**Background**

A university test laboratory needs a six-axis test robot: a platform on six legs (a Stewart platform) inside a reaction cage. It loads joints, mounts and small structures from every side. The laboratory's workshop builds it and sells a few to partners. Cost is middling: well under a commercial rig, but accuracy comes first.

**Goals**

- Gross thrust of 104 kN at mid-travel, and 45 kN pull, on fixtures that react on the bed; 500,000 full cycles.
- Between platform and cage: 10 kN in any direction with 500 N m of twist, 50,000 reversed cycles.
- Travel about the middle, one axis at a time: ±90 mm, ±12° of tilt, ±18° of yaw.
- 300 mm/s on any one leg; 120 mm/s vertically, unloaded, for as long as wanted.
- Payload 200 kg. If power fails, it must sink slowly, not drop.
- A control fault during a test inside the cage must not bend the cage.

**Constraints**

- Three robots a year.
- Bed: 28 mm T-slots, 250 mm apart both ways, for M24 bolts.
- Fixtures: three M20 screws, 552.5 mm from the centre, 120° apart.
- Specimens: room for at least 450 mm between pins at mid-travel; 12 mm pins; ends are 16 mm wide ball eyes or flat tangs of 22 x 50 mm.
- Height up to 2.0 m; rigid parts within a 2.0 m square. Flexible lines, with their couplings and plugs, may lie outside.
- Services: oil at 160 bar and 60 L/min, and 24 V DC. No mains voltage at the robot. Pressure parts are proved at 1.5 times supply.
- The workshop has saws, lathes, welding and mills that take 1,200 x 500 mm. Laser cutting can be bought in. The hoist lifts 250 kg.
- Indoors, with some oil about.

---

### Two load cases that don't match

Fixtures on the platform react on the bed, so 104 kN never enters the cage. A specimen between platform and cage sees only 10 kN, but the same legs load it. A cage sized for 10 kN therefore stands round a robot that can push ten times as much. That conflict shapes the frame and the hydraulics.

### The choices

| Choice | Taken | Alternative, and why it loses |
|---|---|---|
| Cage | Two triangles turned 60° to each other, joined by six slanting struts | Four upright columns of the same tube, pinned at the top: 10 kN sideways puts 2.5 kN x 1.5 m = 3.75 kN m on each, about 300 MPa each way, which a weld at the foot bears some 3,000 times, not 50,000 |
| Drive | Hydraulic cylinders | Electric screws: 20.1 kN x 0.3 m/s = 6 kW a leg, or 250 A at 24 V |
| Fault protection | A force limiter on each leg | A cage for 104 kN needs about ten times the bending strength; a supply below 100 bar leaves the accumulator, precharged to that, empty |
| Leg ends | Hooke joints on rolling bearings | Plain ball joints need clearance, felt at each force reversal |
| Base and platform | Finished pieces, screwed and dowelled | Welded whole, both are over 1 m across and don't fit the mill |

### Legs

With the platform lifted 115 mm from rest, each leg is 783 mm long and rises 675 mm. Thrust is 6 x 20.1 kN x 675/783 = 104 kN, so each leg must push 20.1 kN. At 16 MPa that is a 40 mm bore. A 28 mm rod leaves 641 mm², so a leg pulls 10.3 kN and all six pull 53 kN.

The stroke is 200 mm, from 682 to 882 mm between pins. A 90 mm lift either way uses 707 to 862 mm, 90 mm sideways 742 to 832, 12° of tilt about 701 to 866, and 18° of yaw 721 to 860.

| In each leg | Needed | Given |
|---|---|---|
| Flow at 300 mm/s | 1,257 mm² x 300 mm/s = 22.6 L/min | valve 40, supply 60 L/min |
| Rod in compression | 20.1 kN | buckles at 79 kN, taken as bare rod over 882 mm |
| Load cell | 20.1 kN | 25 kN |
| Needle bearings at the pin | 20.1 kN | 49 kN at rest |
| Inner swivel bearing | 20.1 kN x 132/65 = 41 kN | 80 kN at rest |

The barrel, 55 mm outside, has 78 MPa of hoop stress at 240 bar. The piston can raise the rod side to 20.1 kN / 641 mm² = 314 bar, which gives 102 MPa; the pressure sensors are 400 bar types.

Each leg end has a clevis that swivels in two preloaded tapered roller bearings, and a 20 mm pin through the leg's eye. With such joints at both ends the rod must turn in its barrel, which a round piston allows. A position transducer reaches into the hollow rod, which shields its probe.

### Cage

At 10 kN sideways a strut carries at most about 12 kN (8 from shear, 4 from tilting), or 12 MPa in a 50 mm tube with 6 mm walls. The top rails bend, so they have 6 mm walls too. At 10 kN straight up, each of the two crown beams puts 2.7 kN on the right rail, 385 mm from its support: 1.04 kN m over 9.4 cm³ at the bolt holes, or about 110 MPa. The rail yields near 32 kN.

The limiters, twin relief valves under the servo valves, are locked 10% above what the test asks of each leg. For 10 kN along one line with the twist, I estimate at most 72 bar under the piston and 132 bar over it. One leg then pushes 7.2 MPa x 1,257 mm² = 9.0 kN. All six together give an estimated 28.5 kN, and sideways about 10 kN x 1.1 = 11 kN. With 4 mm walls, a strut struck at mid-length would yield at about 9.9 kN. With 6 mm it bears 355 MPa x 12.5 cm³ x 4 / 1,410 mm = 12.6 kN, and the six struts weigh 20 kg more. Two dowels with 9 mm waists under each specimen clevis shear before twist bends the cage.

### Base, platform and bed

Three corner bars and three beams make each triangle. Screws through a bar pull on a plug welded into the beam, while the tube's milled end bears on the bar. The platform's beams are 100 x 50 mm with 8 mm walls: full push bends each with 1.7 kN m, or 60 MPa, and the pull makes the swing about 90 MPa. Beside a weld that lasts about a million cycles.

The robot stands on three feet, which can't rock. Two M24 T-bolts hold each, in slotted holes 118 mm long. If the holes began 16 mm further out, only four of the six would take a bolt: on the left and rear feet the second would stop about 14 mm short of its slot. The packers under the cage's lower nodes hang 3 mm above the bed. They are shimmed, then drawn down by an M20 screw each, so that the bed closes the force loop.

### Materials and making

At three a year no piece earns a mould or die. Apart from a small amplifier board on each leg, everything we make comes from stock sections, plate, sheet and bar.

| Pieces | Material | Process, and what it asks |
|---|---|---|
| Rails, struts, crown beams | S355 tube | Sawn, drilled in jigs; straight, with through holes |
| Nodes, packers | Aluminium | Milled from plate; strut seats drilled from the side |
| Crown cross | S235, S355 bar | Sawn and welded; clevis seat machined afterwards |
| Base and platform beams | S355 tube | Mitred, plugs welded in, ends milled |
| Corner bars | Aluminium below, C45 above | Milled; slanted seat cut on an angle plate |
| Feet, pads | S235 plate | Laser-cut, milled on both faces |
| Bearing blocks | C45 | Milled; second side set from the through bores |
| Swivel clevises, rod eyes | 42CrMo4 | Turned, then milled |
| Joint pins | 16MnCr5 | Turned, hardened, ground |
| Caps, heads, barrels | C45; barrels S355 | Turned; barrel bore honed |
| Rods | 42CrMo4 | Turned, hardened, ground, chromed |
| Glands, pistons | Phosphor bronze | Turned, with the fits cut in one chucking |
| Manifolds; subplates | Aluminium; C45 | Milled, cross-drilled |

Bought: valves, limiters, transducers, load cells, bearings, seals, accumulators, fittings and hoses. Hardening, grinding, honing and chroming are sent out.

### Oil and cables

A manifold on each foot feeds two legs through pressure, return and drain hoses; one leg's return passes through the accumulator block. Ring hoses link the manifolds, 5% longer than the straight way because hoses shorten under pressure. Each leg has five cables; the load cell's hangs in a slack loop for the stroke. The valves close without power, so the platform sinks by leakage until the pistons rest on their caps.

### Assembly and service

1. Screw the base together flat, bolt it to the bed, shim the nodes, add manifolds and accumulators.
2. Build and prove each cylinder; set two legs in each lower bearing block.
3. Fit the upper blocks, lower the platform on, connect hoses and cables.
4. Erect struts, upper nodes, top rails and crown.
5. Flush, bleed, set the limiters, calibrate.

Pin heads face the neighbouring leg, so a pin can be drawn and a leg changed in place. Five legs can't hold the platform still, so three props must carry it before a pin is drawn. They are loose, kept beside the robot and not in the model. Each is a 640 mm length of 50 mm tube, welded between two 18 mm plates, the lower one 150 mm square, with an M24 jack screw in the upper one. First the payload comes off, the oil pressure is dumped and the pistons rest on their caps. The props then stand on the bed under the middles of the platform's beams, 744 mm up, and are screwed up until they bear the weight, about 0.6 kN each.

### Check against the brief

| Target | Verdict |
|---|---|
| 104 kN gross thrust, 45 kN pull | Thrust met at mid-travel, 104 kN, with no margin; it falls to 100 kN at 90 mm below the middle. The legs pull 53 kN, or 8.8 kN on each of the feet's six T-bolts: to be tested |
| 500,000 cycles | About a million calculated for the beams; to be tested |
| 10 kN, 500 N m, 50,000 cycles | About 100,000 estimated at the rail's holes; to be tested |
| Travel | Met by the strokes; clearance to the struts to be tested |
| Speed | Met by flow, with pressure losses to be tested: two legs at 300 mm/s need 45 L/min; vertically 149 mm/s or more |
| 200 kg, slow sinking | Load met: 2 kN, and about 1.8 kN of platform, against 100 kN of thrust; sinking rate to be tested |
| Fault must not bend the cage | To be tested: 28.5 against 32 kN at the rail; at a strut, 9.0 kN from one leg and about 11 from all six, against 12.6. The worst mix of pushing and pulling legs and the moving platform's blow aren't in these sums. Release waits until both are worked out and the limiter check has been tried |
| Bed slots | Met: the feet take M24 T-bolts from 580 to 672 mm out, and the slots pass under their holes at 582, 598 and 670 mm |
| Fixtures, specimens | Met: M20 threads at 552.5 mm; 518 mm between pins; 12 mm bolts; 22 mm slots for tangs, or for 16 mm balls between two 3 mm spacers |
| Size | Met: 1,733 mm high, about 1.8 m square |
| Mills, hoist | Mills partly missed: the longest milled beam, 1,009 mm, fits, but two weldments overhang the table: the crown cross, 501 mm wide, and the platform's specimen frame, 545 mm. This stays open: the workshop must say whether it can mill both with the overhang left free, or they must be made narrower. The cross's posts stand 2 x 215 = 430 mm apart across the table, and the frame is milled only at its clevis seat, in the middle of the cross bar. The robot is about 650 kg, so it goes up in parts; lifts to be weighed |
| Proof at 240 bar | To be tested, with the accumulators (210 bar) and relief valves taken off and their ports plugged; proof of the accumulators to be asked of their maker |
| Services | Met: 24 V and no mains at the robot; the load cells' 10 V comes from the control cabinet |
| Accuracy | Not shown: errors from play, bending and transducers must be added up before release, then measured |
| Indoors, some oil | Seals are NBR, which stands mineral oil; cables to be ordered oil-proof |
| Cost | Not costed |

Weak spots that stay open until the controller's two checks, not in the model yet, are written and tried:

- The limiters must be set again for each direction of load. Left at full thrust they would let 104 kN into the cage, so before each cage test the controller must run all six legs together to both ends, without a specimen, and refuse the test if a pressure exceeds its setting.
- One leg run out alone, or a combined pose at the single-axis limits, can bring the platform against a strut, so the controller must work out each pose from the six strokes and refuse any in which they would touch.

design.py (build123d, millimetres) builds the pieces and their assembly, and ends with product, the parts list, where each made piece names the folder of its shop programs. Its other words: bodies: what moves as one, the first standing still; joins: how the copies of a body hold; joints: a tree, each at 0 in the pose drawn; stops: copies that meet at the end of a range; loops: pins that close a linkage; cables: drawn only; order: each copy with the way it comes from, and how far; show: about six seconds of the product at work; stands: false if it is held, hung or bolted down; mounted: what a wall, door or bench holds; carries: the load of its use; yearly: how many are made in a year; spec: the ratings, loads, sizes and flows of such a product; drives: what moves each axis; tools: tool points with their payload; tolerances: datums, sizes and fits that matter, by piece. Part 1 of 4:

FILE: design.py
"""Servo-hydraulic hexapod test robot in an octahedral reaction cage, parked with its rods drawn in."""

from collections import namedtuple
from math import acos, cos, hypot, pi, radians, sin, sqrt, tan

from build123d import *


UP, DOWN = (0, 0, 1), (0, 0, -1)
SIDES = (1, -1)
STANDING = (Align.CENTER, Align.CENTER, Align.MIN)
COS30, SIN30, TAN30 = cos(radians(30)), sin(radians(30)), tan(radians(30))

# ---------------------------------------------------------------- threads and holes

Thread = namedtuple("Thread", "name d pitch core")
M3, M4, M5 = Thread("M3", 3, 0.5, 2.5), Thread("M4", 4, 0.7, 3.3), Thread("M5", 5, 0.8, 4.2)
M6, M8, M10 = Thread("M6", 6, 1, 5), Thread("M8", 8, 1.25, 6.8), Thread("M10", 10, 1.5, 8.5)
M12, M16, M20 = Thread("M12", 12, 1.75, 10.2), Thread("M16", 16, 2, 14), Thread("M20", 20, 2.5, 17.5)
M12X1, M12X15 = Thread("M12x1", 12, 1, 11), Thread("M12x1.5", 12, 1.5, 10.5)
M16X15, M20X15 = Thread("M16x1.5", 16, 1.5, 14.5), Thread("M20x1.5", 20, 1.5, 18.5)
M35X15, M45X15 = Thread("M35x1.5", 35, 1.5, 33.5), Thread("M45x1.5", 45, 1.5, 43.5)
# ISO 228 pipe threads
G18, G14, G38 = Thread("G1/8", 9.73, 0.907, 8.8), Thread("G1/4", 13.16, 1.337, 11.8), Thread("G3/8", 16.66, 1.337, 15)
G12, G34 = Thread("G1/2", 20.96, 1.814, 19), Thread("G3/4", 26.44, 1.814, 24.5)
STUD = {G18: 8, G14: 12, G38: 12, G12: 14, G34: 16}  # stud lengths, ISO 1179
CLEAR = {M3: 3.4, M4: 4.5, M5: 5.5, M6: 6.6, M8: 9, M10: 11, M12: 13.5, M20: 22}
KEY_HOLE = 22  # lets an M12 head into a tube
SLEEVE_D, SLEEVE_WALL, SLEEVE_HOLE = 20, 3, 20.5  # keeps a bolt from crushing a tube
# At the ends of struts and top rails the sleeve has a nose, which is a hollow dowel between tube and node
NOSE_D, NOSE_L, NOSE_SEAT, NOSE_BORE = 16, 6, 7, 12.5
WASHER_T = 2.5  # M12
FLANGE_NUT_H = 11.4  # ISO 7044, M10
NIPPLE_STUD = 5.5  # grease nipple DIN 71412 A, M6

Boring = namedtuple("Boring", "kind at way d depth thread", defaults=(None,))


def drilled(at, way, d, depth):
    return [Boring("drill", at, way, d, depth)]


def sunk(at, way, d, depth):
    """A counterbore or spot face."""
    return [Boring("sink", at, way, d, depth)]


def tapped(at, way, thread, depth, core_depth=None):
    return drilled(at, way, thread.core, core_depth or round(depth + 2 * thread.pitch, 1)) + [Boring("tap", at, way, thread.d, depth, thread)]


def reamed(at, way, d, depth, core_depth=None):
    return drilled(at, way, round(d) - (0.3 if d < 13 else 0.5), core_depth or depth + 3) + [Boring("ream", at, way, d, depth)]


def drill_point(at, way, d, depth):
    """The cone that a twist drill leaves under a hole of that depth."""
    return [Boring("point", Vector(at) + Vector(way) * depth, way, d, d / 2 / tan(radians(59)))]


def bored(at, way, d, depth):
    return drilled(at, way, d - 0.5, depth) + [Boring("bore", at, way, d, depth)]


def port(at, way, thread, d=0, depth=0):
    """An ISO 1179 oil port, and the drilling behind it."""
    return tapped(at, way, thread, round(STUD[thread] + 1.5 * thread.pitch, 1)) + (drilled(at, way, d, depth) if d else [])


def pattern(groups):
    return [hole for group in groups for hole in group]


def polar(angle, out, along=0, z=0):
    """A point so far out from the robot's axis toward angle, and so far to the left of that line."""
    return Vector(out, along, z).rotate(Axis.Z, angle)


# ---------------------------------------------------------------- cage

TUBE, TUBE_R = 50, 6
TUBE_WALL, HEAVY_WALL = 4, 6  # top rails and crown, which the specimen bends, and struts, which the platform may strike, have the heavy wall
BED_GAP = 3  # rails and packers hang this far over the bed: the robot stands on its three feet, and each node is shimmed in place
LOW_NODES, HIGH_NODES = (270, 30, 150), (330, 90, 210)
RAIL_L, RAIL_OUT, RAIL_BOLT = 1310, 452, 600
RAIL_SPARE = 140  # the base is bolted on here; spare holes in the top rails
STRUT_OUT, STRUT_ALONG, STRUT_SPAN, STRUT_TAIL = 680, 290, 1410, 25
STRUT_L = STRUT_SPAN + 2 * STRUT_TAIL
NODE_OUT, NODE_BACK, NODE_FRONT, NODE_W, NODE_H = 675, -80, 115, 300, 110
UPPER_NODE_BACK = -25
NODE_FLOOR, NODE_RIB, NODE_HOLE, NODE_BOLT, NODE_CUT, NODE_R = 40, 60, 33, 80, 50, 10
NODE_SINK = 70  # an M20 screw, deep in the hole, draws each lower node on its packer down to a T-nut of the bed
NODE_ANCHOR = 20  # the hole lies this far out, so that no T-nut meets a crossing of the slots
PACKER_W, PACKER_BACK, PACKER_FRONT = 50, -70, 105
SHIM_BACK, SHIM_FRONT, SHIM_R = -50, 85, 3  # slides in from outside, round the screw
PACKER_SCREWS, PACKER_SINK = (-45, 80), 9
NODE_WALL = STRUT_OUT - TUBE / 2 - NODE_OUT * COS30  # from the node's origin to the strut's seat
STRUT_RISE = sqrt(STRUT_SPAN**2 - (2 * STRUT_ALONG) ** 2)
NODE_Z = BED_GAP + TUBE
STRUT_Z = NODE_Z + NODE_BOLT + STRUT_RISE / 2
CAGE_H = 2 * STRUT_Z - BED_GAP

CROWN_TURN, CROWN_HALF, CROWN_TAIL = 30, 215, 38
CROWN_FAR = -(RAIL_OUT - CROWN_HALF * COS30) / SIN30  # where a crown beam crosses its second rail
RAIL_CROSSING = -CROWN_FAR * COS30 - CROWN_HALF * SIN30
CROWN_L = 1060
CROWN_START = RAIL_OUT + CROWN_TAIL - CROWN_L
POST_H, POST_OUT = 60, hypot(CROWN_HALF, CROWN_HALF)
CROWN_PIN_D, CROWN_PIN_L, CROWN_PIN_OUT, SQUARE_PIN_OUT = 10, 16, 22, 16
HUB_W, HUB_H, ARM_TURN = 75, 135, 45
ARM_L = POST_OUT - (TUBE + HUB_W) / 2
# The specimen bolt draws the ears onto what fills the slot: the ball of a rod end ISO 12240-4 K 12 between two spacers, or, for twist and
# bending, a specimen's flat tang of 22 x 50 that stands on the slot's floor and bears on both ears.
GRIP_W, GRIP_H, GRIP_FLOOR, GRIP_SLOT, GRIP_PIN = 50, 55, 20, 22, 40
GRIP_PIN_D, GRIP_PIN_THREAD = 12, 16  # shoulder screw ISO 7379; a washer keeps the nut off the shoulder's end
BALL_W, BALL_SPACER_D, BALL_SPACER_BORE, GRIP_ROOT_R = 16, 17, 12.1, 1.5
BALL_SPACER_T = (GRIP_SLOT - BALL_W) / 2
GRIP_SINK = 12.5  # the screw's head lies under the slot's floor
GRIP_DOWELS, GRIP_DOWEL_D, GRIP_DOWEL_L = [(s * 12, s * 16) for s in SIDES], 10, 24  # clock the clevis, and take twist and side force
GRIP_DOWEL_WAIST = (9, -0.55, 0.55)  # as shear pins they bear 500 N m, and let go at 1,300, before clevis or cage yields
GRIP_DOWEL_TIP, GRIP_DOWEL_FOOT = [[(GRIP_DOWEL_D - 1, s * GRIP_DOWEL_L / 2), (GRIP_DOWEL_D + fit, s * (GRIP_DOWEL_L / 2 - 1))]
                                   for s, fit in zip(SIDES, (-0.02, 0.04))]  # the tip slips into the clevis, and the foot is pressed in

# ---------------------------------------------------------------- base and platform

BASE_CORNERS, PLATFORM_CORNERS = (210, 330, 90), (270, 30, 150)
LOWER_OUT, LOWER_Z, LOWER_LEAN = 535, 145, 20
UPPER_OUT, UPPER_Z, UPPER_LEAN = 455, 705, 15
PAIR = 120  # between the two joints of a corner
BEAM_W, BEAM_H, MITRE = 100, 50, 30
BAR_IN, BAR_OUT, BAR_W = 50, 145, 250  # radially, from the joint centres
BAR_STEP, BAR_STEP_PLAY = 3, 0.2  # shoulder that squares the bearing block
PLATFORM_Z, PAD_T = 800, 12
PAD_X = (BAR_IN + BAR_OUT) / 2
PAD_SCREWS, PAD_SCREW_L, PAD_SCREW_GRIP = [(-37, -110), (-37, 110), (37, 0)], 35, 29  # from below
BASE_BEAM_Z, PLATFORM_BEAM_Z = NODE_Z + BEAM_H / 2, PLATFORM_Z - BEAM_H / 2
# Base and platform are larger than the mill, so bars, feet, pads and beams are finished singly, then screwed and dowelled
# Three screws through the bar pull on a plug that is welded into the beam's end, a little short of it. The tube's milled wall bears on the bar
# (70 MPa in the platform, of which full push takes off 44), so that the weld carries the preload and not the reversing moment
BEAM_SCREWS, BEAM_SCREW_SINK, BEAM_DOWEL_L = (-23, 0, 23), 20, 14
BEAM_DOWELS = BEAM_SCREWS[::2]  # hollow, round the outer screws
BEAM_PLUG_T, BEAM_PLUG_BACK, BEAM_PLUG_PLAY, BEAM_PLUG_BEVEL = 25, 1, 0.2, 6
PLATFORM_WALL = 8  # full push and pull swing it by 89 MPa: a million cycles beside the plug's weld (class 71)
BAR_COVER_H, BAR_COVER_T, BAR_COVER_R = 86, 1, 1  # keeps the platform bar's outer face plain
FOOT_T, FOOT_IN, FOOT_KNEE, FOOT_NECK, FOOT_OUT, FOOT_W, FOOT_NECK_W = 18, 550, 705, 775, 920, 390, 160
# The bed has T-slots of 28 (DIN 650) both ways. One runs toward the right corner, under the robot's axis and the left lower node;
# a cross slot runs under the other two lower nodes. The nearest crossing is 42 from the left node's screw, and 70 or more from all others.
BED_TURN, BED_PITCH, BED_CROSS_SLOT = 330, 250, (NODE_OUT + NODE_ANCHOR) * SIN30
FOOT_BOLT_SIDE, BED_HOLE = 160, 26  # for the bed's M24 T-bolts
# A slotted hole at each end of the base bar. Under the left and rear feet, one hole meets a cross slot at its inner end and the other
# a long slot at its outer end; the right foot's cross slot lies between
FOOT_SLOT_IN = (2 * BED_PITCH - BED_CROSS_SLOT + FOOT_BOLT_SIDE * COS30) / SIN30
FOOT_SLOT_OUT = (2 * BED_PITCH + FOOT_BOLT_SIDE * SIN30) / COS30
FOOT_TOOLING, FOOT_TOOLING_SIDE = (565, 805), 60  # holes that hold the foot on the mill
FOOT_SCREWS, FOOT_SINK = [(s * 32, y) for s in SIDES for y in (-105, -35, 35, 105)], 10.5  # from below, into the base bar
FOOT_DOWELS, FOOT_DOWEL_D, FOOT_DOWEL_L = [(0, s * 35) for s in SIDES], 10, 30
FOOT_SLOT_L = round(FOOT_SLOT_OUT - FOOT_SLOT_IN) + BED_HOLE + 4


def beam_size(joint_out):
    """Distance from the axis and mean length of a beam between two corner bars."""
    face, side = joint_out + BAR_IN, BAR_W / 4
    return face * SIN30 + side * COS30, 2 * (face * COS30 - side * SIN30)


BASE_BEAM_OUT, BASE_BEAM_L = beam_size(LOWER_OUT)
PLATFORM_BEAM_OUT, PLATFORM_BEAM_L = beam_size(UPPER_OUT)
TRIANGLE_L, TRIANGLE_OUT, TRIANGLE_BOLT, SPACER_H, SPACER_D = 600, 233, 250, 35, 25
TRIANGLE_Z = PLATFORM_Z + SPACER_H + TUBE / 2
CROSS_BAR_TURN, CROSS_BAR_L = 120, 2 * (TRIANGLE_OUT - TUBE / 2) / COS30
# The specimen clevises on cross bar and hub: both slots run along the crown beams.
LOWER_GRIP, UPPER_GRIP = Pos(0, 0, TUBE / 2) * Rot(0, 0, CROWN_TURN - CROSS_BAR_TURN), Rot(0, 0, -ARM_TURN) * Rot(180, 0, 0)

# ---------------------------------------------------------------- Hooke joints: z runs from the joint centre into the block

BLOCK_H, BLOCK_IN, BLOCK_OUT, BLOCK_BEVEL = 90, 60, 135, 6
BLOCK_SCREW_SIDE, BLOCK_SCREW_Z, BLOCK_SCREW_SINK = 110, (78, 112), 13
DOWEL_D, DOWEL_L, DOWEL_Z, DOWEL_WAY = 12, 40, 95, 65  # takes the legs' side force off the screws
DOWEL_PRESS, DOWEL_SLIP = 0.02, 0.03  # the reamer is so much under size in the piece that keeps a dowel, and over in the one that comes off
BEARING_D, BEARING_OD, BEARING_T, CUP_T, CONE_OD = 45, 75, 20, 15.5, 67  # 32009: bears 80 kN at rest, and a leg's push puts 41 kN on it
INNER_CUP, SHOULDER_D, SHOULDER_L = 68, 68, 32  # the cups sit back to back on a shoulder of the block
SHOULDER_LOW, SHOULDER_HIGH = INNER_CUP + CUP_T, INNER_CUP + CUP_T + SHOULDER_L
INNER_CONE, OUTER_CONE = SHOULDER_LOW - BEARING_T, SHOULDER_HIGH + BEARING_T
CUP_SEAT, CONE_SEAT = BEARING_OD - 0.04, BEARING_D - 0.02  # P7 and g6: the cups are pressed in, the cones slide for the preload
DUST_WIPER_T = 3  # keeps the grease in
LOCK_NUT_D, LOCK_NUT_T = 65, 12  # KMK 9
COVER_W, COVER_R, COVER_SCREW, COVER_OUT, COVER_SINK = 88, 8, 33, 155, 8.5
COVER_BOSS_D, COVER_BOSS = 44, 160  # carries the grease nipple
COVER_ROOM_D, COVER_ROOM = 70, 150
EYE_D, EYE_T = 52, 35.6
# A recess in each face of the eye holds a thrust washer and, in the groove round it, the O-ring that seals the needles (squeezed 20%, filling 79%).
# Over a notch at the eye's tip the ring only touches, and lets old grease out
RECESS_D, RECESS_DEPTH, VENT_W, VENT_DEPTH = 35, 1.3, 6, 0.4
RECESS_FLOOR = EYE_T / 2 - RECESS_DEPTH
THRUST_D, THRUST_BORE, THRUST_T, END_PLAY = 30, 20.3, 1.5, 0.2
FORK_W, FORK_T, FORK_FLOOR, FORK_BACK, FORK_SHOULDER, FORK_END = 48, 62, 45.5, 59, 53, 148
FORK_SLOT, FORK_SIDES = 2 * (RECESS_FLOOR + THRUST_T) + END_PLAY, FORK_BACK + 0.5  # its milled sides run out in the collar
FORK_LEAD, FORK_LEAD_R = 1.5, 12  # chamfer inside each ear's round end, which leads the O-ring in, and the radius on which it runs out
FORK_LEAD_OUT = FORK_W / 2 - FORK_LEAD + FORK_LEAD_R
FORK_ROOT_R = 3  # at the root of each ear, which the leg bends to and fro
FORK_FILLET = 1  # the largest that the cone allows; full push and pull swing the shank by 108 MPa here, 230 with the notch
FORK_RELIEF = (42.6, OUTER_CONE - 3, OUTER_CONE + 1)
NEEDLE_OD, NEEDLE_T, NEEDLE_GAP = 28, 16, 1  # two NK 20/16 in each eye, flush with its recesses, bear 49 kN at rest
EYE_BORE = NEEDLE_OD - 0.04  # the press takes up most of the needles' play
FORK_SHANK = [(0, FORK_END), (CONE_SEAT - 2.4, FORK_END), (CONE_SEAT, FORK_END - 1.2), (CONE_SEAT, INNER_CONE), (FORK_SHOULDER, INNER_CONE),
              (FORK_SHOULDER, FORK_BACK)]
EYE_TIP = 24  # the ball end is faced off
EYE_TIP_D = sqrt(EYE_D**2 - 4 * EYE_TIP**2)
PIN_HOLE, PIN_HEAD_D, PIN_HEAD_T, PIN_L = 20, 26, 5, FORK_T
PIN_D = PIN_HOLE - 0.02
SET_SCREW_Y, SET_SCREW_L = -24.5, 12
PIN_FLAT, PIN_FLAT_W, PIN_FLAT_Z = 9, 6, SET_SCREW_Y - FORK_T / 2  # takes the set screw's tip, and keeps the grease hole square to the load
PIN_GREASE_D = 3  # comes out between the two rows of needles
PIN_OUTSIDE = [(0, -PIN_L), (PIN_D - 2, -PIN_L), (PIN_D, 1 - PIN_L), (PIN_D, 0), (PIN_HEAD_D, 0), (PIN_HEAD_D, PIN_HEAD_T - 1),
               (PIN_HEAD_D - 2, PIN_HEAD_T), (0, PIN_HEAD_T)]

# ---------------------------------------------------------------- cylinder 40/28 x 200: z runs up from the lower pin, rod on its inner stop

BORE, ROD_BORE, STROKE, BAR = 40, 28, 200, 160  # sizes of a stock servo cylinder, and its pressure in bar
BODY_D, BARREL_D, FLAT, FLANGE_T = 84, 55, 37, 12
BOLT_CIRCLE, FLANGE_SINK_D, FLANGE_SINK = 66, 14, 9  # the screws go through cap and head into the barrel's flanges
SPIGOT_D, SPIGOT_L, PISTON_L = BORE - 0.05, 10, 47
CAP_LOW, CAP_FACE, CAP_BEVEL = 52, 105, 4
LOW_STOP = CAP_FACE + SPIGOT_L
HIGH_STOP = LOW_STOP + PISTON_L + STROKE
HEAD_FACE, HEAD_TOP = HIGH_STOP + SPIGOT_L, 510
RING_W, RING_DEPTH = 2.6, 1.6  # grooves for O-rings of 2 mm cord
CAP_GROOVE = (BORE - 2 * RING_DEPTH, CAP_FACE + 4, CAP_FACE + 4 + RING_W)
HEAD_GROOVE = (BORE - 2 * RING_DEPTH, HEAD_FACE - 4 - RING_W, HEAD_FACE - 4)
CAP_ROOM_D, CAP_ROOM, CAP_PORT = 30, 88, 92
# The transducer's head (28 f7) plugs into an H8 seat from the oil side, and the oil presses it on the seat's floor. Its O-ring keeps the
# wire room dry, and a set screw on the dry side holds it
SEAT_D, SEAT_FLOOR, SEAT_MOUTH, WIRE_ROOM_D, WIRE_ROOM = 28, 74, 86, 20, 62
SEAT_RING, SEAT_LOCK = (SEAT_D - 2 * RING_DEPTH, 82, 82 + RING_W), (25, 75, 80)
SEAT_SCREW_Z, SEAT_SCREW_OUT = (SEAT_LOCK[1] + SEAT_LOCK[2]) / 2, 26
SPOT_D, PORT_FACE = 23, 40  # so shallow that a fitting's hexagon stands clear for the spanner
CAP_OUTSIDE = [(EYE_D, 0), (EYE_D, CAP_LOW), (BODY_D - 2 * CAP_BEVEL, CAP_LOW), (BODY_D, CAP_LOW + CAP_BEVEL), (BODY_D, CAP_FACE - 0.5), (BODY_D - 1, CAP_FACE),
               (SPIGOT_D, CAP_FACE), (SPIGOT_D, LOW_STOP - 0.8), (SPIGOT_D - 1.6, LOW_STOP)]
CAP_INSIDE = [(CAP_ROOM_D, LOW_STOP), (CAP_ROOM_D, CAP_ROOM), (SEAT_D, SEAT_MOUTH), (SEAT_D, SEAT_FLOOR), (WIRE_ROOM_D, SEAT_FLOOR),
              (WIRE_ROOM_D, WIRE_ROOM), (0, WIRE_ROOM)]
BARREL_OUTSIDE = [(BODY_D - 1, CAP_FACE), (BODY_D, CAP_FACE + 0.5), (BODY_D, CAP_FACE + FLANGE_T), (BARREL_D, CAP_FACE + FLANGE_T),
                  (BARREL_D, HEAD_FACE - FLANGE_T), (BODY_D, HEAD_FACE - FLANGE_T), (BODY_D, HEAD_FACE - 0.5), (BODY_D - 1, HEAD_FACE)]
BARREL_INSIDE = [(BORE + 1.6, HEAD_FACE), (BORE, HEAD_FACE - 2.2), (BORE, CAP_FACE + 2.2), (BORE + 1.6, CAP_FACE)]
HEAD_PASSAGE, GLAND_SEAT, GLAND_LOW, GLAND_THREAD = 31, 42, 435, 494
GLAND_NOSE, GLAND_STEP = 40, 447  # the seat narrows here, so that the pressure O-ring passes the drain holes untouched
HEAD_RELIEF = (45.4, GLAND_THREAD - 4, GLAND_THREAD)
HEAD_OUTSIDE = [(SPIGOT_D - 1.6, HIGH_STOP), (SPIGOT_D, HIGH_STOP + 0.8), (SPIGOT_D, HEAD_FACE), (BODY_D - 1, HEAD_FACE), (BODY_D, HEAD_FACE + 0.5),
                (BODY_D, HEAD_TOP - 2), (BODY_D - 4, HEAD_TOP)]
HEAD_INSIDE = [(M45X15.d + 1, HEAD_TOP), (M45X15.d, HEAD_TOP - 0.5), (M45X15.d, HEAD_RELIEF[1]), (M45X15.core, HEAD_RELIEF[1]),
               (GLAND_SEAT, HEAD_RELIEF[1] - 2), (GLAND_SEAT, GLAND_STEP + 3), (GLAND_NOSE, GLAND_STEP), (GLAND_NOSE, GLAND_LOW),
               (HEAD_PASSAGE, GLAND_LOW), (HEAD_PASSAGE, HIGH_STOP)]
HEAD_BLEED, HEAD_DRAIN = 420, 472
GLAND_D, GLAND_NOSE_D, GLAND_FLANGE_D, GLAND_AF, GLAND_TOP = GLAND_SEAT - 0.05, GLAND_NOSE - 0.05, 60, 55, 522
GLAND_OUTSIDE = [(GLAND_NOSE_D - 2, GLAND_LOW + 1), (GLAND_NOSE_D, GLAND_LOW + 2), (GLAND_NOSE_D, GLAND_STEP + 1), (GLAND_D, GLAND_STEP + 4),
                 (GLAND_D, GLAND_THREAD), (M45X15.d, GLAND_THREAD + 1.5), (M45X15.d, HEAD_TOP), (GLAND_FLANGE_D, HEAD_TOP),
                 (GLAND_FLANGE_D, GLAND_TOP - 1), (GLAND_FLANGE_D - 2, GLAND_TOP)]
WIPER, WIPER_MOUTH = (34, 515, 519), 30.5  # ISO 6195 C; the lip stands out through the mouth
GLAND_INSIDE = [(WIPER_MOUTH + 1, GLAND_TOP), (WIPER_MOUTH, GLAND_TOP - 0.5), (WIPER_MOUTH, WIPER[1] + 1), (ROD_BORE, WIPER[1] + 1),
                (ROD_BORE, GLAND_LOW + 2.5), (ROD_BORE + 1.2, GLAND_LOW + 1)]
NOSE_RING, GLAND_RING = [(d - 2 * RING_DEPTH, z, z + RING_W) for d, z in ((GLAND_NOSE, 442), (GLAND_SEAT, 482))]
GLAND_DRAIN, GLAND_RELIEF = (39, HEAD_DRAIN - 3, HEAD_DRAIN + 3), (42.6, HEAD_TOP - 4, HEAD_TOP)
ROD_SEAL_D, SEAL_W = 35.3, 3.2  # ISO 7425
ROD_SEALS = [(ROD_SEAL_D, z, z + SEAL_W) for z in (452, 500)]
LEAK_GROOVE = (30, HEAD_DRAIN - 2, HEAD_DRAIN + 2)
PISTON_D, PISTON_TOP, PISTON_HOLE, PILOT_D, PILOT_L = BORE - 0.4, LOW_STOP + PISTON_L, 12, 21, 4
# The magnet lies on an O-ring, and a spacer keeps it away from the steel rod
MAGNET_D, MAGNET_ID, MAGNET_T, MAGNET_LOW, MAGNET_SPACER_T = 17.4, 13.5, 8, LOW_STOP + 4, 5
ROD_LOW = MAGNET_LOW + MAGNET_T + MAGNET_SPACER_T
RELIEF_D, RELIEF_W = PILOT_D - 2 * RING_DEPTH, 3  # behind each M20 x 1.5 thread; in the piston it holds an O-ring
PISTON_THREAD = PISTON_TOP - PILOT_L - RELIEF_W
PISTON_BANDS = [(37, z, z + 6) for z in (LOW_STOP + 3, PISTON_TOP - 9)]
PISTON_SEAL = (32.5, LOW_STOP + (PISTON_L - SEAL_W) / 2, LOW_STOP + (PISTON_L + SEAL_W) / 2)
SPANNER_HOLE, SPANNER_PITCH, SPANNER_DEPTH = 5.2, 27, 6  # a face pin spanner tightens the piston to 80 N m
PISTON_RELIEF = (20.4, ROD_LOW - 1, ROD_LOW + RELIEF_W)
PISTON_OUTSIDE = [(PISTON_D - 2, LOW_STOP), (PISTON_D, LOW_STOP + 1), (PISTON_D, PISTON_TOP - 1), (PISTON_D - 2, PISTON_TOP)]
PISTON_INSIDE = [(PILOT_D + 1, PISTON_TOP), (PILOT_D, PISTON_TOP - 1.4), (PILOT_D, PISTON_THREAD), (M20X15.d, PISTON_THREAD),
                 (M20X15.d, PISTON_RELIEF[1]), (MAGNET_D + 0.1, PISTON_RELIEF[1]), (MAGNET_D + 0.1, MAGNET_LOW - RING_DEPTH),
                 (PISTON_HOLE, MAGNET_LOW - RING_DEPTH), (PISTON_HOLE, LOW_STOP)]
ROD_D, ROD_HOLE = ROD_BORE - 0.08, 10  # under 0.02 of chrome; the bore takes the probe
ROD_SHOULDER, STUD_L, ROD_AF, ROD_FLATS = 550, 23, 22, (531, 546)
NECK_D, ROD_LEAD = 25.5, (525, 529.5)  # flats and bleed hole lie on a neck that the seals' lips clear; a polished 15 degree cone leads them on
ROD_TOP = ROD_SHOULDER + STUD_L
ROD_FOOT = [(M20X15.d - 2.4, ROD_LOW), (M20X15.d, ROD_LOW + 1.2), (M20X15.d, PISTON_TOP - PILOT_L), (PILOT_D - 0.44, PISTON_TOP - PILOT_L),
            (PILOT_D - 0.04, PISTON_TOP - PILOT_L + 0.2), (PILOT_D - 0.04, PISTON_TOP), (ROD_D - 0.6, PISTON_TOP), (ROD_D, PISTON_TOP + 0.3)]
ROD_END = [(ROD_D, ROD_LEAD[0]), (NECK_D, ROD_LEAD[1]), (NECK_D, ROD_SHOULDER - 0.5), (NECK_D - 0.4, ROD_SHOULDER), (M20X15.d, ROD_SHOULDER),
           (M20X15.d, ROD_TOP - 1.2), (M20X15.d - 2.4, ROD_TOP)]
ROD_RELIEFS = [(RELIEF_D, z, z + RELIEF_W) for z in (PISTON_THREAD, ROD_SHOULDER)]
ROD_CENTRE, ROD_PLUG_L = 12, 10
ROD_BLEED, BLEED_SCREW_L = sum(ROD_FLATS) / 2, 6  # in the upper flat: the rod's bore is the top of the push chamber
ROD_INSIDE = [(ROD_HOLE, ROD_TOP), (ROD_HOLE, ROD_LOW + (ROD_CENTRE - ROD_HOLE) / 2 / TAN30), (ROD_CENTRE, ROD_LOW)]
CELL_D, CELL_H, CELL_THREAD = 60, 50, STUD_L + 1
CELL_TOP = ROD_SHOULDER + CELL_H
ROD_EYE_L, ROD_EYE_FLANGE, ROD_EYE_FLATS = 82, 10, 48
SHORTEST = CELL_TOP + ROD_EYE_L
# The rod eye has its origin at the upper pin.
ROD_EYE_OUTSIDE = [(EYE_D, 0), (EYE_D, ROD_EYE_FLANGE - ROD_EYE_L), (CELL_D - 2, ROD_EYE_FLANGE - ROD_EYE_L),
                   (CELL_D, ROD_EYE_FLANGE - ROD_EYE_L - 1), (CELL_D, -ROD_EYE_L),
                   (M20X15.d, -ROD_EYE_L), (M20X15.d, 1.2 - ROD_EYE_L - STUD_L), (M20X15.d - 2.4, -ROD_EYE_L - STUD_L), (0, -ROD_EYE_L - STUD_L)]
ROD_EYE_RELIEF = (RELIEF_D, -ROD_EYE_L - RELIEF_W, -ROD_EYE_L)
PROBE_D, PROBE_TOP = 7, 365  # with its dead zone beyond the stroke
TIE_Z, TIE_W, TIE_T, BUNDLE_D = 230, 4.8, 1.3, 11  # ties three sensor cables to the barrel
BUNDLE_OUT = (BARREL_D + BUNDLE_D) / 2

# Subplate and valve: x runs up the leg from the valve's centre, z outward from the head's flat.
VALVE_Z, PLATE_LOW, PLATE_HIGH, PLATE_W, PLATE_T, GALLERY_Z = 415, -70, 50, 67, 35, 19
VALVE_SCREWS = [(20.25, -15.5), (-20.25, -16.25), (-20.25, 16.25), (20.25, 15.5)]  # ISO 4401-03
PORT_A, PORT_B, PORT_P, PORT_T = (7.55, 0), (-9.95, 0), (-1.25, 10.4), (-1.25, -10.4)  # ISO 4401-03; A feeds the rod side, B the pipe
VALVE_PORTS = (PORT_A, PORT_B, PORT_P, PORT_T)
PORT_D, PORT_SEAT_D, PORT_SEAT_T = 7, 13, 1.5
PLATE_SCREWS, PLATE_SINK, SENSOR_X = [(x, s * 13) for x in (-35, 41) for s in SIDES], 8, -50
PLATE_STEP, PLATE_STEP_T = HEAD_FACE - VALVE_Z + 1, 6  # clears the barrel's flange
LIMITER_L, LIMITER_H, LIMITER_END = 90, 40, 88  # sandwich plate ISO 4401-03 under the valve, with a relief cartridge at each end
VALVE_L, VALVE_W, VALVE_H, VALVE_SINK, SOLENOID_END = 70, 46, 50, 8, -140
DRIVER_LOW, DRIVER_HIGH, DRIVER_W, DRIVER_H, VALVE_SOCKET_Z = -130, -28, 54, 68, 88
DRIVER_SCREWS, DRIVER_SINK = (-112, -46), 36
VALVE_SOCKET = Thread("7/8-20 UNEF", 22.2, 1.27, 21)
SOCKET_L, VALVE_PLUG_L, PLUG_L, SENSOR_L = 10, 60, 40, 38
PIPE_D, PIPE_WALL, PIPE_GRIP, PIPE_FITTING_L = 10, 1.5, 15, 26
BANJO_H = FLAT + GALLERY_Z - PORT_FACE
PIPE_LOW = CAP_PORT + PIPE_FITTING_L - PIPE_GRIP
PIPE_L = VALVE_Z + PLATE_LOW - PIPE_FITTING_L + PIPE_GRIP - PIPE_LOW - 1

# Amplifier box: x runs away from the cap, z toward the lid.
BOX_AT, BOX_FLAT_END, BOX_L, BOX_W, BOX_H, LID_T = 70, 92, 64, 36, 38, 2
BOX_END, BOX_SIDE, BOX_LEDGE, BOX_LEDGE_L, BOX_FLOOR, BOX_R = 7, 5, 14, 9, 12, 4.5
BOX_SCREW_Y, BOX_SCREW_Z, BOX_SCREW_SINK, BOX_SOCKET_Z, WIRE_D = 10, 6.5, 32, 25, 6
WIRE_SLEEVE_L, BOARD_PLUG_X, BOARD_PLUG_PITCH = 35, 13, 1  # JST SH
LID_SCREWS = [(x, s * 14) for x in (BOX_END / 2, BOX_L - BOX_END / 2) for s in SIDES]
BOARD_L, BOARD_W, BOARD_T, BOARD_R, BOARD_SCREW, BOARD_HOLE = 48, 24, 1.6, 4, 20, 3.2

# ---------------------------------------------------------------- oil distribution

MANIFOLD_OUT, MANIFOLD_L, MANIFOLD_W, MANIFOLD_H, MANIFOLD_TOP_Y = 850, 130, 150, 130, 45
MANIFOLD_SCREWS, MANIFOLD_SINK = [(50, s * 60) for s in SIDES], 26
Gallery = namedtuple("Gallery", "x z inlet_y ring leg inlet riser feed")
PRESSURE = Gallery(28, 35, 30, G12, G38, G34, 12, 16)
RETURN = Gallery(-10, 70, -20, G12, G38, G34, 12, 16)
LEAK = Gallery(-45, 105, 26, G14, G14, G38, 8, 15)
GALLERIES = (PRESSURE, RETURN, LEAK)
# Cavity for a size 10 cartridge valve, M35 x 1.5: its nose opens on the pressure gallery, its side on the return's inlet
CAVITY_AT, CAVITY_D, CAVITY_DEPTH, CAVITY_THREAD, CAVITY_NOSE = (PRESSURE.x, -3), 32, 80, 19, 10
STORE_L, STORE_W, STORE_H, STORE_PITCH, STORE_PORT_Z = 200, 70, 50, 125, 22
STORE_EAR, STORE_BOLT = 75, -145  # the bed's bolt stands on an ear, clear of the accumulators
STORE_ON_SLOT, STORE_TURN = -245, -15  # where that bolt is along the middle slot, and how the block lies
ACCUMULATOR_D, ACCUMULATOR_H = 106, 150

Fitting = namedtuple("Fitting", "thread af bore hose bend")
LEG_STUD, LEAK_STUD, SUPPLY_STUD = Fitting(G38, 22, 9, 19, 0), Fitting(G14, 19, 5, 13, 0), Fitting(G34, 32, 15, 30, 0)
VALVE_ELBOW, DRAIN_ELBOW, SUPPLY_ELBOW = Fitting(G38, 22, 9, 19, 90), Fitting(G18, 14, 4, 13, 90), Fitting(G34, 32, 9, 19, 90)
RING_ELBOW, LEAK_ELBOW = Fitting(G12, 27, 11, 22, 60), Fitting(G14, 19, 5, 13, 60)
HEX_T, UNION_T, CHECK_L = 8, 14, 110
# The hoses end toward the power unit in open unions (ISO 8434-1) of three sizes, which can be neither swapped nor left shut
Union = namedtuple("Union", "fitting thread_d af")
UNIONS = PRESSURE_UNION, RETURN_UNION, LEAK_UNION = Union(SUPPLY_STUD, 30, 36), Union(SUPPLY_STUD, 36, 41), Union(LEAK_STUD, 14, 17)
LEAK_TEE_L, LEAK_TEE_AF, COUPLER_L, COUPLER_D, TRUNK_W, TRUNK_H = 150, 24, 90, 16, 96, 14.7
CONNECTOR_L, CONNECTOR_W, CONNECTOR_H = 98, 132, 90  # toward the cabinet

# ---------------------------------------------------------------- holes of each piece


def across_tube(places, wide=0, side=1, y=0):
    """Bolt holes, opened so wide in the wall on that side, for a screw's head or a sleeve."""
    return pattern(drilled((x, y, side * TUBE / 2), (0, 0, -side), d, depth) for x in places for d, depth in ((CLEAR[M12], TUBE), (wide, TUBE / 2)) if d)


def for_noses(places):
    """The sleeve passes the near wall, and its nose fits the far one."""
    return pattern(reamed((x, 0, TUBE / 2), DOWN, NOSE_D, TUBE, TUBE) + drilled((x, 0, TUBE / 2), DOWN, SLEEVE_HOLE, TUBE / 2) for x in places)


def grip_seat(place):
    """The thread and the dowel holes under a specimen clevis."""
    at = lambda *point: (place * Pos(*point)).position
    way = at(0, 0, -1) - at(0, 0, 0)
    depth = GRIP_DOWEL_L / 2 + 1
    return tapped(at(0, 0), way, M12, 26) + pattern(reamed(at(*p), way, GRIP_DOWEL_D, depth, depth) for p in GRIP_DOWELS)


def either_way(*places):
    return [s * x for x in places for s in SIDES]


def beam_holes(beam_out, out, along, side):
    """For a tube that crosses the beam at 60 degrees, so far out, with its bolt so far along."""
    at = polar(-60, out, along)
    return across_tube(either_way(at.Y), SLEEVE_HOLE, side, at.X - beam_out)


def pin_holes(x, z, way, out=CROWN_PIN_OUT, angle=0):
    """For the two spring pins beside the bolt at x."""
    return pattern(cut(polar(angle, s * out) + Vector(x, 0, z), way, CROWN_PIN_D, CROWN_PIN_L / 2 + 1) for s in SIDES for cut in (drilled, drill_point))


CROWN_MIDDLE = CROWN_START + CROWN_L / 2
TOP_RAIL_PINS = pin_holes(RAIL_CROSSING, TUBE / 2, DOWN)
RIGHT_RAIL_PINS = pattern(pin_holes(x, TUBE / 2, DOWN, SQUARE_PIN_OUT) for x in either_way(CROWN_HALF))
CROWN_BEAM_PINS = pattern(pin_holes(u - CROWN_MIDDLE, TUBE / 2, DOWN) for u in either_way(CROWN_HALF))
CROWN_BEAM_PINS += pin_holes(RAIL_OUT - CROWN_MIDDLE, -TUBE / 2, UP, SQUARE_PIN_OUT, 90)
CROWN_BEAM_PINS += pattern(pin_holes(CROWN_FAR - CROWN_MIDDLE, -TUBE / 2, UP, angle=a) for a in either_way(30))  # either beam fits either rail
POST_PINS = pin_holes(0, 0, UP, angle=-ARM_TURN)
TOP_RAIL_HOLES = for_noses(either_way(RAIL_BOLT)) + across_tube(either_way(RAIL_SPARE, CROWN_HALF, RAIL_CROSSING))
BOTTOM_RAIL_HOLES = across_tube(either_way(RAIL_SPARE, RAIL_BOLT), KEY_HOLE)
STRUT_HOLES = for_noses(either_way(STRUT_SPAN / 2))
CROWN_BEAM_HOLES = across_tube([u - CROWN_MIDDLE for u in (CROWN_FAR, *either_way(CROWN_HALF), RAIL_OUT)])
TRIANGLE_HOLES = across_tube(either_way(TRIANGLE_BOLT), KEY_HOLE)
CROSS_BAR_HOLES = grip_seat(LOWER_GRIP)
BASE_BEAM_HOLES = beam_holes(BASE_BEAM_OUT, RAIL_OUT, RAIL_SPARE, 1)
PLATFORM_BEAM_HOLES = beam_holes(PLATFORM_BEAM_OUT, TRIANGLE_OUT, TRIANGLE_BOLT, -1)
BEAM_PLUG_HOLES = pattern(reamed((-BEAM_PLUG_BACK, y, 0), (-1, 0, 0), NOSE_D - DOWEL_PRESS, NOSE_SEAT, NOSE_SEAT)
                          + drill_point((-BEAM_PLUG_BACK, y, 0), (-1, 0, 0), NOSE_D - 0.5, NOSE_SEAT) for y in BEAM_DOWELS)
BEAM_PLUG_HOLES += pattern(tapped((-BEAM_PLUG_BACK, y, 0), (-1, 0, 0), M12, BEAM_PLUG_T + 4) for y in BEAM_SCREWS)
POST_HOLES = drilled((0, 0, POST_H), DOWN, CLEAR[M12], POST_H)
HUB_THREAD, HUB_HOLES = tapped((0, 0, HUB_H), DOWN, M16, 28), grip_seat(UPPER_GRIP)
GRIP_HOLES = drilled((0, 0, 0), UP, CLEAR[M12], GRIP_FLOOR) + sunk((0, 0, GRIP_FLOOR), DOWN, 20, GRIP_SINK)
GRIP_HOLES += pattern(reamed((*p, 0), UP, GRIP_DOWEL_D + DOWEL_SLIP, GRIP_DOWEL_L / 2 + 1) for p in GRIP_DOWELS)
GRIP_HOLES += reamed((0, GRIP_W / 2, GRIP_PIN), (0, -1, 0), GRIP_PIN_D, GRIP_W, GRIP_W)
NODE_SHIFT = Vector(NODE_OUT, 0, 0)
NODE_RAIL_BOLTS = [polar(s * 60, RAIL_OUT, -s * RAIL_BOLT) - NODE_SHIFT for s in SIDES]
NODE_HOLES = pattern(tapped(p, UP, M12, 32, NODE_FLOOR) for p in NODE_RAIL_BOLTS)
UPPER_NODE_HOLES = NODE_HOLES + pattern(sunk(p, UP, NOSE_D - 0.5, NOSE_SEAT + 0.5) + reamed(p, UP, NOSE_D, NOSE_SEAT)[1:] for p in NODE_RAIL_BOLTS)
LOWER_NODE_HOLES = NODE_HOLES + sunk((NODE_ANCHOR, 0, NODE_H), DOWN, NODE_HOLE, NODE_SINK)
LOWER_NODE_HOLES += drilled((NODE_ANCHOR, 0, 0), UP, CLEAR[M20], NODE_H - NODE_SINK + 1)
LOWER_NODE_HOLES += pattern(tapped((x, 0, 0), UP, M8, 22) for x in PACKER_SCREWS)
NODE_STRUT_BOLTS = [(polar(s * 30, STRUT_OUT - TUBE / 2, -s * STRUT_ALONG, NODE_BOLT) - NODE_SHIFT, polar(s * 30, -1)) for s in SIDES]
NODE_SEAT_HOLES = pattern(reamed(at, way, NOSE_D, NOSE_SEAT, NOSE_SEAT) + drill_point(at, way, NOSE_D - 0.5, NOSE_SEAT) + tapped(at, way, M12, 32)
                          for at, way in NODE_STRUT_BOLTS)
PACKER_HOLES = drilled((NODE_ANCHOR, 0, 0), UP, CLEAR[M20], TUBE)
PACKER_HOLES += pattern(sunk((x, 0, 0), UP, 15, PACKER_SINK) + drilled((x, 0, 0), UP, CLEAR[M8], TUBE) for x in PACKER_SCREWS)
BLOCK_SCREWS = [(s * BLOCK_SCREW_SIDE, z) for z in BLOCK_SCREW_Z for s in SIDES]
COVER_SCREWS = [(a * COVER_SCREW, b * COVER_SCREW) for a in SIDES for b in SIDES]
BLOCK_HOLES = pattern(sunk((-BLOCK_H / 2, y, z), (1, 0, 0), 20, BLOCK_SCREW_SINK) + drilled((-BLOCK_H / 2, y, z), (1, 0, 0), CLEAR[M12], BLOCK_H)
                      for y, z in BLOCK_SCREWS)
BLOCK_HOLES += sunk((-BLOCK_H / 2, 0, DOWEL_Z), (1, 0, 0), DOWEL_D + 2, DOWEL_WAY)
BLOCK_HOLES += reamed((-BLOCK_H / 2, 0, DOWEL_Z), (1, 0, 0), DOWEL_D + DOWEL_SLIP, BLOCK_H, BLOCK_H)
BLOCK_HOLES += pattern(tapped((x, y + s * PAIR / 2, BLOCK_OUT), DOWN, M8, 16) for s in SIDES for x, y in COVER_SCREWS)
COVER_HOLES = pattern(sunk((x, y, COVER_OUT), DOWN, 15, COVER_SINK) + drilled((x, y, COVER_OUT), DOWN, CLEAR[M8], COVER_OUT - BLOCK_OUT)
                      for x, y in COVER_SCREWS)
COVER_HOLES += tapped((0, 0, COVER_BOSS), DOWN, M6, COVER_BOSS - COVER_ROOM + 2)
FORK_HOLES = tapped((0, SET_SCREW_Y, -FORK_W / 2), UP, M5, 16, 19)
PIN_BORE = tapped((0, 0, PIN_HEAD_T), DOWN, M6, NIPPLE_STUD + 1.5, PIN_HEAD_T + PIN_L / 2 + 2)
PIN_GREASE_HOLE = drilled((PIN_D / 2, 0, -PIN_L / 2), (-1, 0, 0), PIN_GREASE_D, PIN_D / 2)
FLANGE_SCREWS = [polar(a, BOLT_CIRCLE / 2) for a in range(45, 360, 90)]


def flange_holes(end, face, sides):
    """Through cap or head, from the sunk heads at that end to the barrel's face; a long one is drilled from two sides."""
    way, depth = Vector(0, 0, face - end).normalized(), abs(face - end) / sides + 0.5
    starts = ((face, -way), (end, way))[:sides]
    return pattern(sunk((p.X, p.Y, end), way, FLANGE_SINK_D, FLANGE_SINK) + pattern(drilled((p.X, p.Y, z), to, CLEAR[M8], depth) for z, to in starts)
                   for p in FLANGE_SCREWS)


CAP_FLANGE_HOLES, HEAD_FLANGE_HOLES = flange_holes(CAP_LOW, CAP_FACE, 1), flange_holes(HEAD_TOP, HEAD_FACE, 2)


def side_port(way, z, thread, d, bore):
    """A port on a spot face of cap or head, drilled through to that bore."""
    inward = -Vector(way)
    at = lambda radius: Vector(0, 0, z) - inward * radius
    return sunk(at(BODY_D / 2), inward, SPOT_D, BODY_D / 2 - PORT_FACE) + port(at(PORT_FACE), inward, thread, d, PORT_FACE - bore / 2 + 2)


CAP_HOLES = pattern(side_port((s, 0, 0), CAP_PORT, G14, PORT_D, CAP_ROOM_D) for s in SIDES)
CAP_HOLES += pattern(tapped((a * (BOX_H / 2 - BOX_SCREW_Z), FLAT, BOX_AT + b * BOX_SCREW_Y), (0, -1, 0), M4, 10) for a in SIDES for b in SIDES)
CAP_HOLES += drilled((0, FLAT, BOX_AT), (0, -1, 0), WIRE_D, FLAT)
CAP_HOLES += sunk((0, -BODY_D / 2, SEAT_SCREW_Z), (0, 1, 0), M5.d + 1, BODY_D / 2 - SEAT_SCREW_OUT)
CAP_HOLES += tapped((0, -SEAT_SCREW_OUT, SEAT_SCREW_Z), (0, 1, 0), M5, SEAT_SCREW_OUT - SEAT_D / 2 + 2)
BARREL_HOLES = pattern(tapped((p.X, p.Y, z), way, M8, FLANGE_T + 3) for z, way in ((CAP_FACE, UP), (HEAD_FACE, DOWN)) for p in FLANGE_SCREWS)
HEAD_HOLES = pattern(tapped((FLAT, y, VALVE_Z + x), (-1, 0, 0), M6, 10) for x, y in PLATE_SCREWS)
HEAD_HOLES += drilled((FLAT, 0, VALVE_Z + PORT_A[0]), (-1, 0, 0), PORT_D, FLAT - HEAD_PASSAGE / 2 + 2)
HEAD_HOLES += pattern(side_port((0, s, 0), HEAD_BLEED, G14, 4, HEAD_PASSAGE) + side_port((0, s, 0), HEAD_DRAIN, G18, 4, GLAND_SEAT) for s in SIDES)
GLAND_HOLES = drilled((0, GLAND_DRAIN[0] / 2, HEAD_DRAIN), (0, -1, 0), 3, 7)
PISTON_HOLES = pattern(drilled((s * SPANNER_PITCH / 2, 0, LOW_STOP), UP, SPANNER_HOLE, SPANNER_DEPTH) for s in SIDES)
ROD_PLUG_HOLE = tapped((0, 0, ROD_TOP), DOWN, M12X15, 13)
ROD_BLEED_HOLE = tapped((-ROD_AF / 2, 0, ROD_BLEED), (1, 0, 0), M5, (ROD_AF - ROD_HOLE) / 2 + 2.5)
PLATE_HOLES = pattern(drilled((*p, PLATE_T), DOWN, PORT_D, PLATE_T if p == PORT_A else PLATE_T - GALLERY_Z + 5) for p in VALVE_PORTS)
PLATE_HOLES += pattern(tapped((*p, PLATE_T), DOWN, M5, 10) for p in VALVE_SCREWS)
PLATE_HOLES += pattern(sunk((*p, PLATE_T), DOWN, 11, PLATE_SINK) + drilled((*p, PLATE_T), DOWN, CLEAR[M6], PLATE_T) for p in PLATE_SCREWS)
PLATE_HOLES += pattern(port((PORT_P[0], s * PLATE_W / 2, GALLERY_Z), (0, -s, 0), G38, 8, PLATE_W / 2 - PORT_P[1]) for s in SIDES)
PLATE_HOLES += port((PLATE_LOW, 0, GALLERY_Z), (1, 0, 0), G14, 8.5, round(PORT_B[0] - PLATE_LOW))
PLATE_HOLES += port((PLATE_HIGH, 0, GALLERY_Z), (-1, 0, 0), G14, 6, round(PLATE_HIGH - PORT_A[0]) + 1)
PLATE_HOLES += pattern(port((SENSOR_X, s * PLATE_W / 2, GALLERY_Z), (0, -s, 0), G14, 6, PLATE_W / 2) for s in SIDES)
PLATE_HOLES += sunk((*PORT_A, 0), UP, PORT_SEAT_D, PORT_SEAT_T)

BOX_HOLES = pattern(tapped((*p, BOX_H), DOWN, M3, 8) for p in LID_SCREWS)
BOX_HOLES += pattern(tapped((BOX_L / 2 + s * BOARD_SCREW, 0, 0), UP, M3, BOX_LEDGE + 1, BOX_LEDGE + 2) for s in SIDES)
BOX_HOLES += pattern(sunk((BOX_L, s * BOX_SCREW_Y, BOX_SCREW_Z), (-1, 0, 0), 8, BOX_SCREW_SINK) for s in SIDES)
BOX_HOLES += pattern(drilled((0, s * BOX_SCREW_Y, BOX_SCREW_Z), (1, 0, 0), CLEAR[M4], BOX_L - BOX_SCREW_SINK) for s in SIDES)
BOX_HOLES += drilled((0, 0, BOX_H / 2), (1, 0, 0), WIRE_D, BOX_END + 1) + tapped((BOX_L, 0, BOX_SOCKET_Z), (-1, 0, 0), M16X15, BOX_END + 3)
MANIFOLD_HOLES = pattern(tapped((g.x, s * MANIFOLD_W / 2, g.z), (0, -s, 0), g.ring, STUD[g.ring] + 3, MANIFOLD_W / 2 + 1) for g in GALLERIES for s in SIDES)
MANIFOLD_HOLES += pattern(port((g.x, s * MANIFOLD_TOP_Y, MANIFOLD_H), DOWN, g.leg, g.riser, MANIFOLD_H - g.z - 1) for g in GALLERIES for s in SIDES)
MANIFOLD_HOLES += pattern(port((MANIFOLD_L / 2, g.inlet_y, g.z), (-1, 0, 0), g.inlet, g.feed, MANIFOLD_L / 2 - g.x) for g in GALLERIES)
MANIFOLD_HOLES += sunk((MANIFOLD_L / 2, LEAK.inlet_y, LEAK.z), (-1, 0, 0), LEAK.feed, MANIFOLD_L / 2 - LEAK.x + 6)  # wider than its gallery
MANIFOLD_HOLES += pattern(sunk((*p, MANIFOLD_H), DOWN, 20, MANIFOLD_SINK) for p in MANIFOLD_SCREWS)
MANIFOLD_HOLES += pattern(drilled((*p, 0), UP, CLEAR[M12], MANIFOLD_H - MANIFOLD_SINK) for p in MANIFOLD_SCREWS)
MANIFOLD_HOLES += tapped((*CAVITY_AT, MANIFOLD_H), DOWN, M35X15, CAVITY_THREAD, 23) + bored((*CAVITY_AT, MANIFOLD_H), DOWN, CAVITY_D, CAVITY_DEPTH)
MANIFOLD_HOLES += drilled((*CAVITY_AT, MANIFOLD_H - CAVITY_DEPTH), DOWN, CAVITY_NOSE, MANIFOLD_H - CAVITY_DEPTH - PRESSURE.z - 4)
FOOT_HOLES = pattern(tapped((*p, FOOT_T), DOWN, M12, FOOT_T + 6, FOOT_T) for p in MANIFOLD_SCREWS)
FOOT_HOLES += pattern(drilled((x - MANIFOLD_OUT, s * FOOT_TOOLING_SIDE, FOOT_T), DOWN, CLEAR[M6], FOOT_T) for x in FOOT_TOOLING for s in SIDES)
FOOT_BAR_X = LOWER_OUT + PAD_X - MANIFOLD_OUT
FOOT_HOLES += pattern(drilled((FOOT_BAR_X + x, y, FOOT_T), DOWN, CLEAR[M10], FOOT_T) for x, y in FOOT_SCREWS)
FOOT_HOLES += pattern(reamed((FOOT_BAR_X + x, y, FOOT_T), DOWN, FOOT_DOWEL_D + DOWEL_SLIP, FOOT_T, FOOT_T) for x, y in FOOT_DOWELS)
FOOT_SINKS = pattern(sunk((FOOT_BAR_X + x, y, 0), UP, 18, FOOT_SINK) for x, y in FOOT_SCREWS)
PAD_HOLES = pattern(tapped((*p, 0), UP, M6, PAD_SCREW_L - PAD_SCREW_GRIP + 1.5) for p in PAD_SCREWS)
STORE_HOLES = pattern(port((s * STORE_PITCH / 2, 0, STORE_H), DOWN, G12, 12, STORE_H - STORE_PORT_Z + 2) for s in SIDES)
STORE_HOLES += drilled((STORE_BOLT, 0, STORE_H), DOWN, BED_HOLE, STORE_H)
STORE_HOLES += pattern(port((a * STORE_PITCH / 2, b * STORE_W / 2, STORE_PORT_Z), (0, -b, 0), G38, 10, STORE_W / 2) for a in SIDES for b in SIDES)


def on_seat(lean, z, x, y=0):
    """A point of the bearing block, as its corner bar has it: z along the swivels, x toward the bar."""
    return Vector(x, y, z).rotate(Axis.Y, 90 - lean)


def bar_holes(lean, beam_z):
    """For the bearing block on the seat, and for the two beams on the inner face."""
    inward = on_seat(lean, 0, 1)
    holes = pattern(tapped(on_seat(lean, z, BLOCK_H / 2, y), inward, M12, 27) for y, z in BLOCK_SCREWS)
    holes += reamed(on_seat(lean, DOWEL_Z, BLOCK_H / 2), inward, DOWEL_D - DOWEL_PRESS, DOWEL_L / 2 + 1)
    for at in [(BAR_OUT, s * BAR_W / 4 + y, beam_z) for s in SIDES for y in BEAM_SCREWS]:
        holes += sunk(at, (-1, 0, 0), 20, BEAM_SCREW_SINK) + drilled(at, (-1, 0, 0), CLEAR[M12], BAR_OUT - BAR_IN)
    for at in [(BAR_IN, s * BAR_W / 4 + y, beam_z) for s in SIDES for y in BEAM_DOWELS]:
        holes += sunk(at, (1, 0, 0), NOSE_D - 0.5, NOSE_SEAT + 0.5) + reamed(at, (1, 0, 0), NOSE_D + DOWEL_SLIP, NOSE_SEAT)[1:]
    return holes


BASE_BAR_BACK, PLATFORM_BAR_BACK = LOWER_Z - FOOT_T, PLATFORM_Z - UPPER_Z
BASE_BEAM_AT, PLATFORM_BEAM_AT = BASE_BEAM_Z - LOWER_Z, UPPER_Z - PLATFORM_BEAM_Z
BASE_BAR_HOLES = bar_holes(LOWER_LEAN, BASE_BEAM_AT) + pattern(tapped((PAD_X + x, y, -BASE_BAR_BACK), UP, M10, 25) for x, y in FOOT_SCREWS)
BASE_BAR_HOLES += pattern(reamed((PAD_X + x, y, -BASE_BAR_BACK), UP, FOOT_DOWEL_D, FOOT_DOWEL_L / 2 + 1) for x, y in FOOT_DOWELS)
PLATFORM_BAR_HOLES = bar_holes(UPPER_LEAN, PLATFORM_BEAM_AT) + tapped((PAD_X, 0, -PLATFORM_BAR_BACK), UP, M20, 30)
PLATFORM_BAR_HOLES += pattern(drilled((PAD_X + x, y, -PLATFORM_BAR_BACK), UP, CLEAR[M6], PAD_SCREW_GRIP + 1) for x, y in PAD_SCREWS)
PAD_SINKS = pattern(sunk((PAD_X + x, y, 0), DOWN, 11, PLATFORM_BAR_BACK - PAD_SCREW_GRIP) for x, y in PAD_SCREWS)

# ---------------------------------------------------------------- features that many pieces share


def drill(holes):
    for hole in holes:
        with Locations(Plane(hole.at, z_dir=-Vector(hole.way))):
            if hole.kind == "point":
                Cone(0, hole.d / 2, hole.depth, align=(Align.CENTER, Align.CENTER, Align.MAX), mode=Mode.SUBTRACT)
            else:
                Hole(hole.d / 2, hole.depth)


def half_section(points):
    """The section of a turned piece, from (diameter, z) points."""
    with BuildSketch(Plane.XZ) as section:
        with BuildLine():
            Polyline([(d / 2, z) for d, z in points], close=True)
        make_face()
    return section.sketch


def ring_section(d0, d1, z0, z1):
    return half_section([(d0, z0), (d1, z0), (d1, z1), (d0, z1)])


def turn_grooves(grooves, open_to):
    """Grooves (root diameter, from, to), cut from that diameter."""
    for root, z0, z1 in grooves:
        revolve(ring_section(root, open_to, z0, z1), Axis.Z, mode=Mode.SUBTRACT)


def hexagon(af, plane):
    with BuildSketch(plane) as section:
        RegularPolygon(af / 2, 6, major_radius=False)
    return section.sketch


def corner_radius(wall):
    return TUBE_R * wall / TUBE_WALL


def cut_tube(length, holes, width=TUBE, mitre=0, hollow=True, wall=TUBE_WALL):
    """A length of hollow section or bar along x; mitred ends make its +y side the shorter."""
    with BuildPart() as tube:
        with BuildSketch(Plane.YZ):
            RectangleRounded(width, TUBE, corner_radius(wall))
            if hollow:
                RectangleRounded(width - 2 * wall, TUBE - 2 * wall, corner_radius(wall) - wall, mode=Mode.SUBTRACT)
        extrude(amount=length / 2 + (width if mitre else 0), both=True)
        for s in SIDES if mitre else ():
            split(bisect_by=Plane((s * length / 2, 0, 0), z_dir=(s * cos(radians(mitre)), sin(radians(mitre)), 0)), keep=Keep.BOTTOM)
        drill(holes)
    return tube.part


def turned(points):
    with BuildPart() as piece:
        revolve(half_section(points), Axis.Z)
    return piece.part


def ring(d0, d1, z0, z1):
    return turned([(d0, z0), (d1, z0), (d1, z1), (d0, z1)])
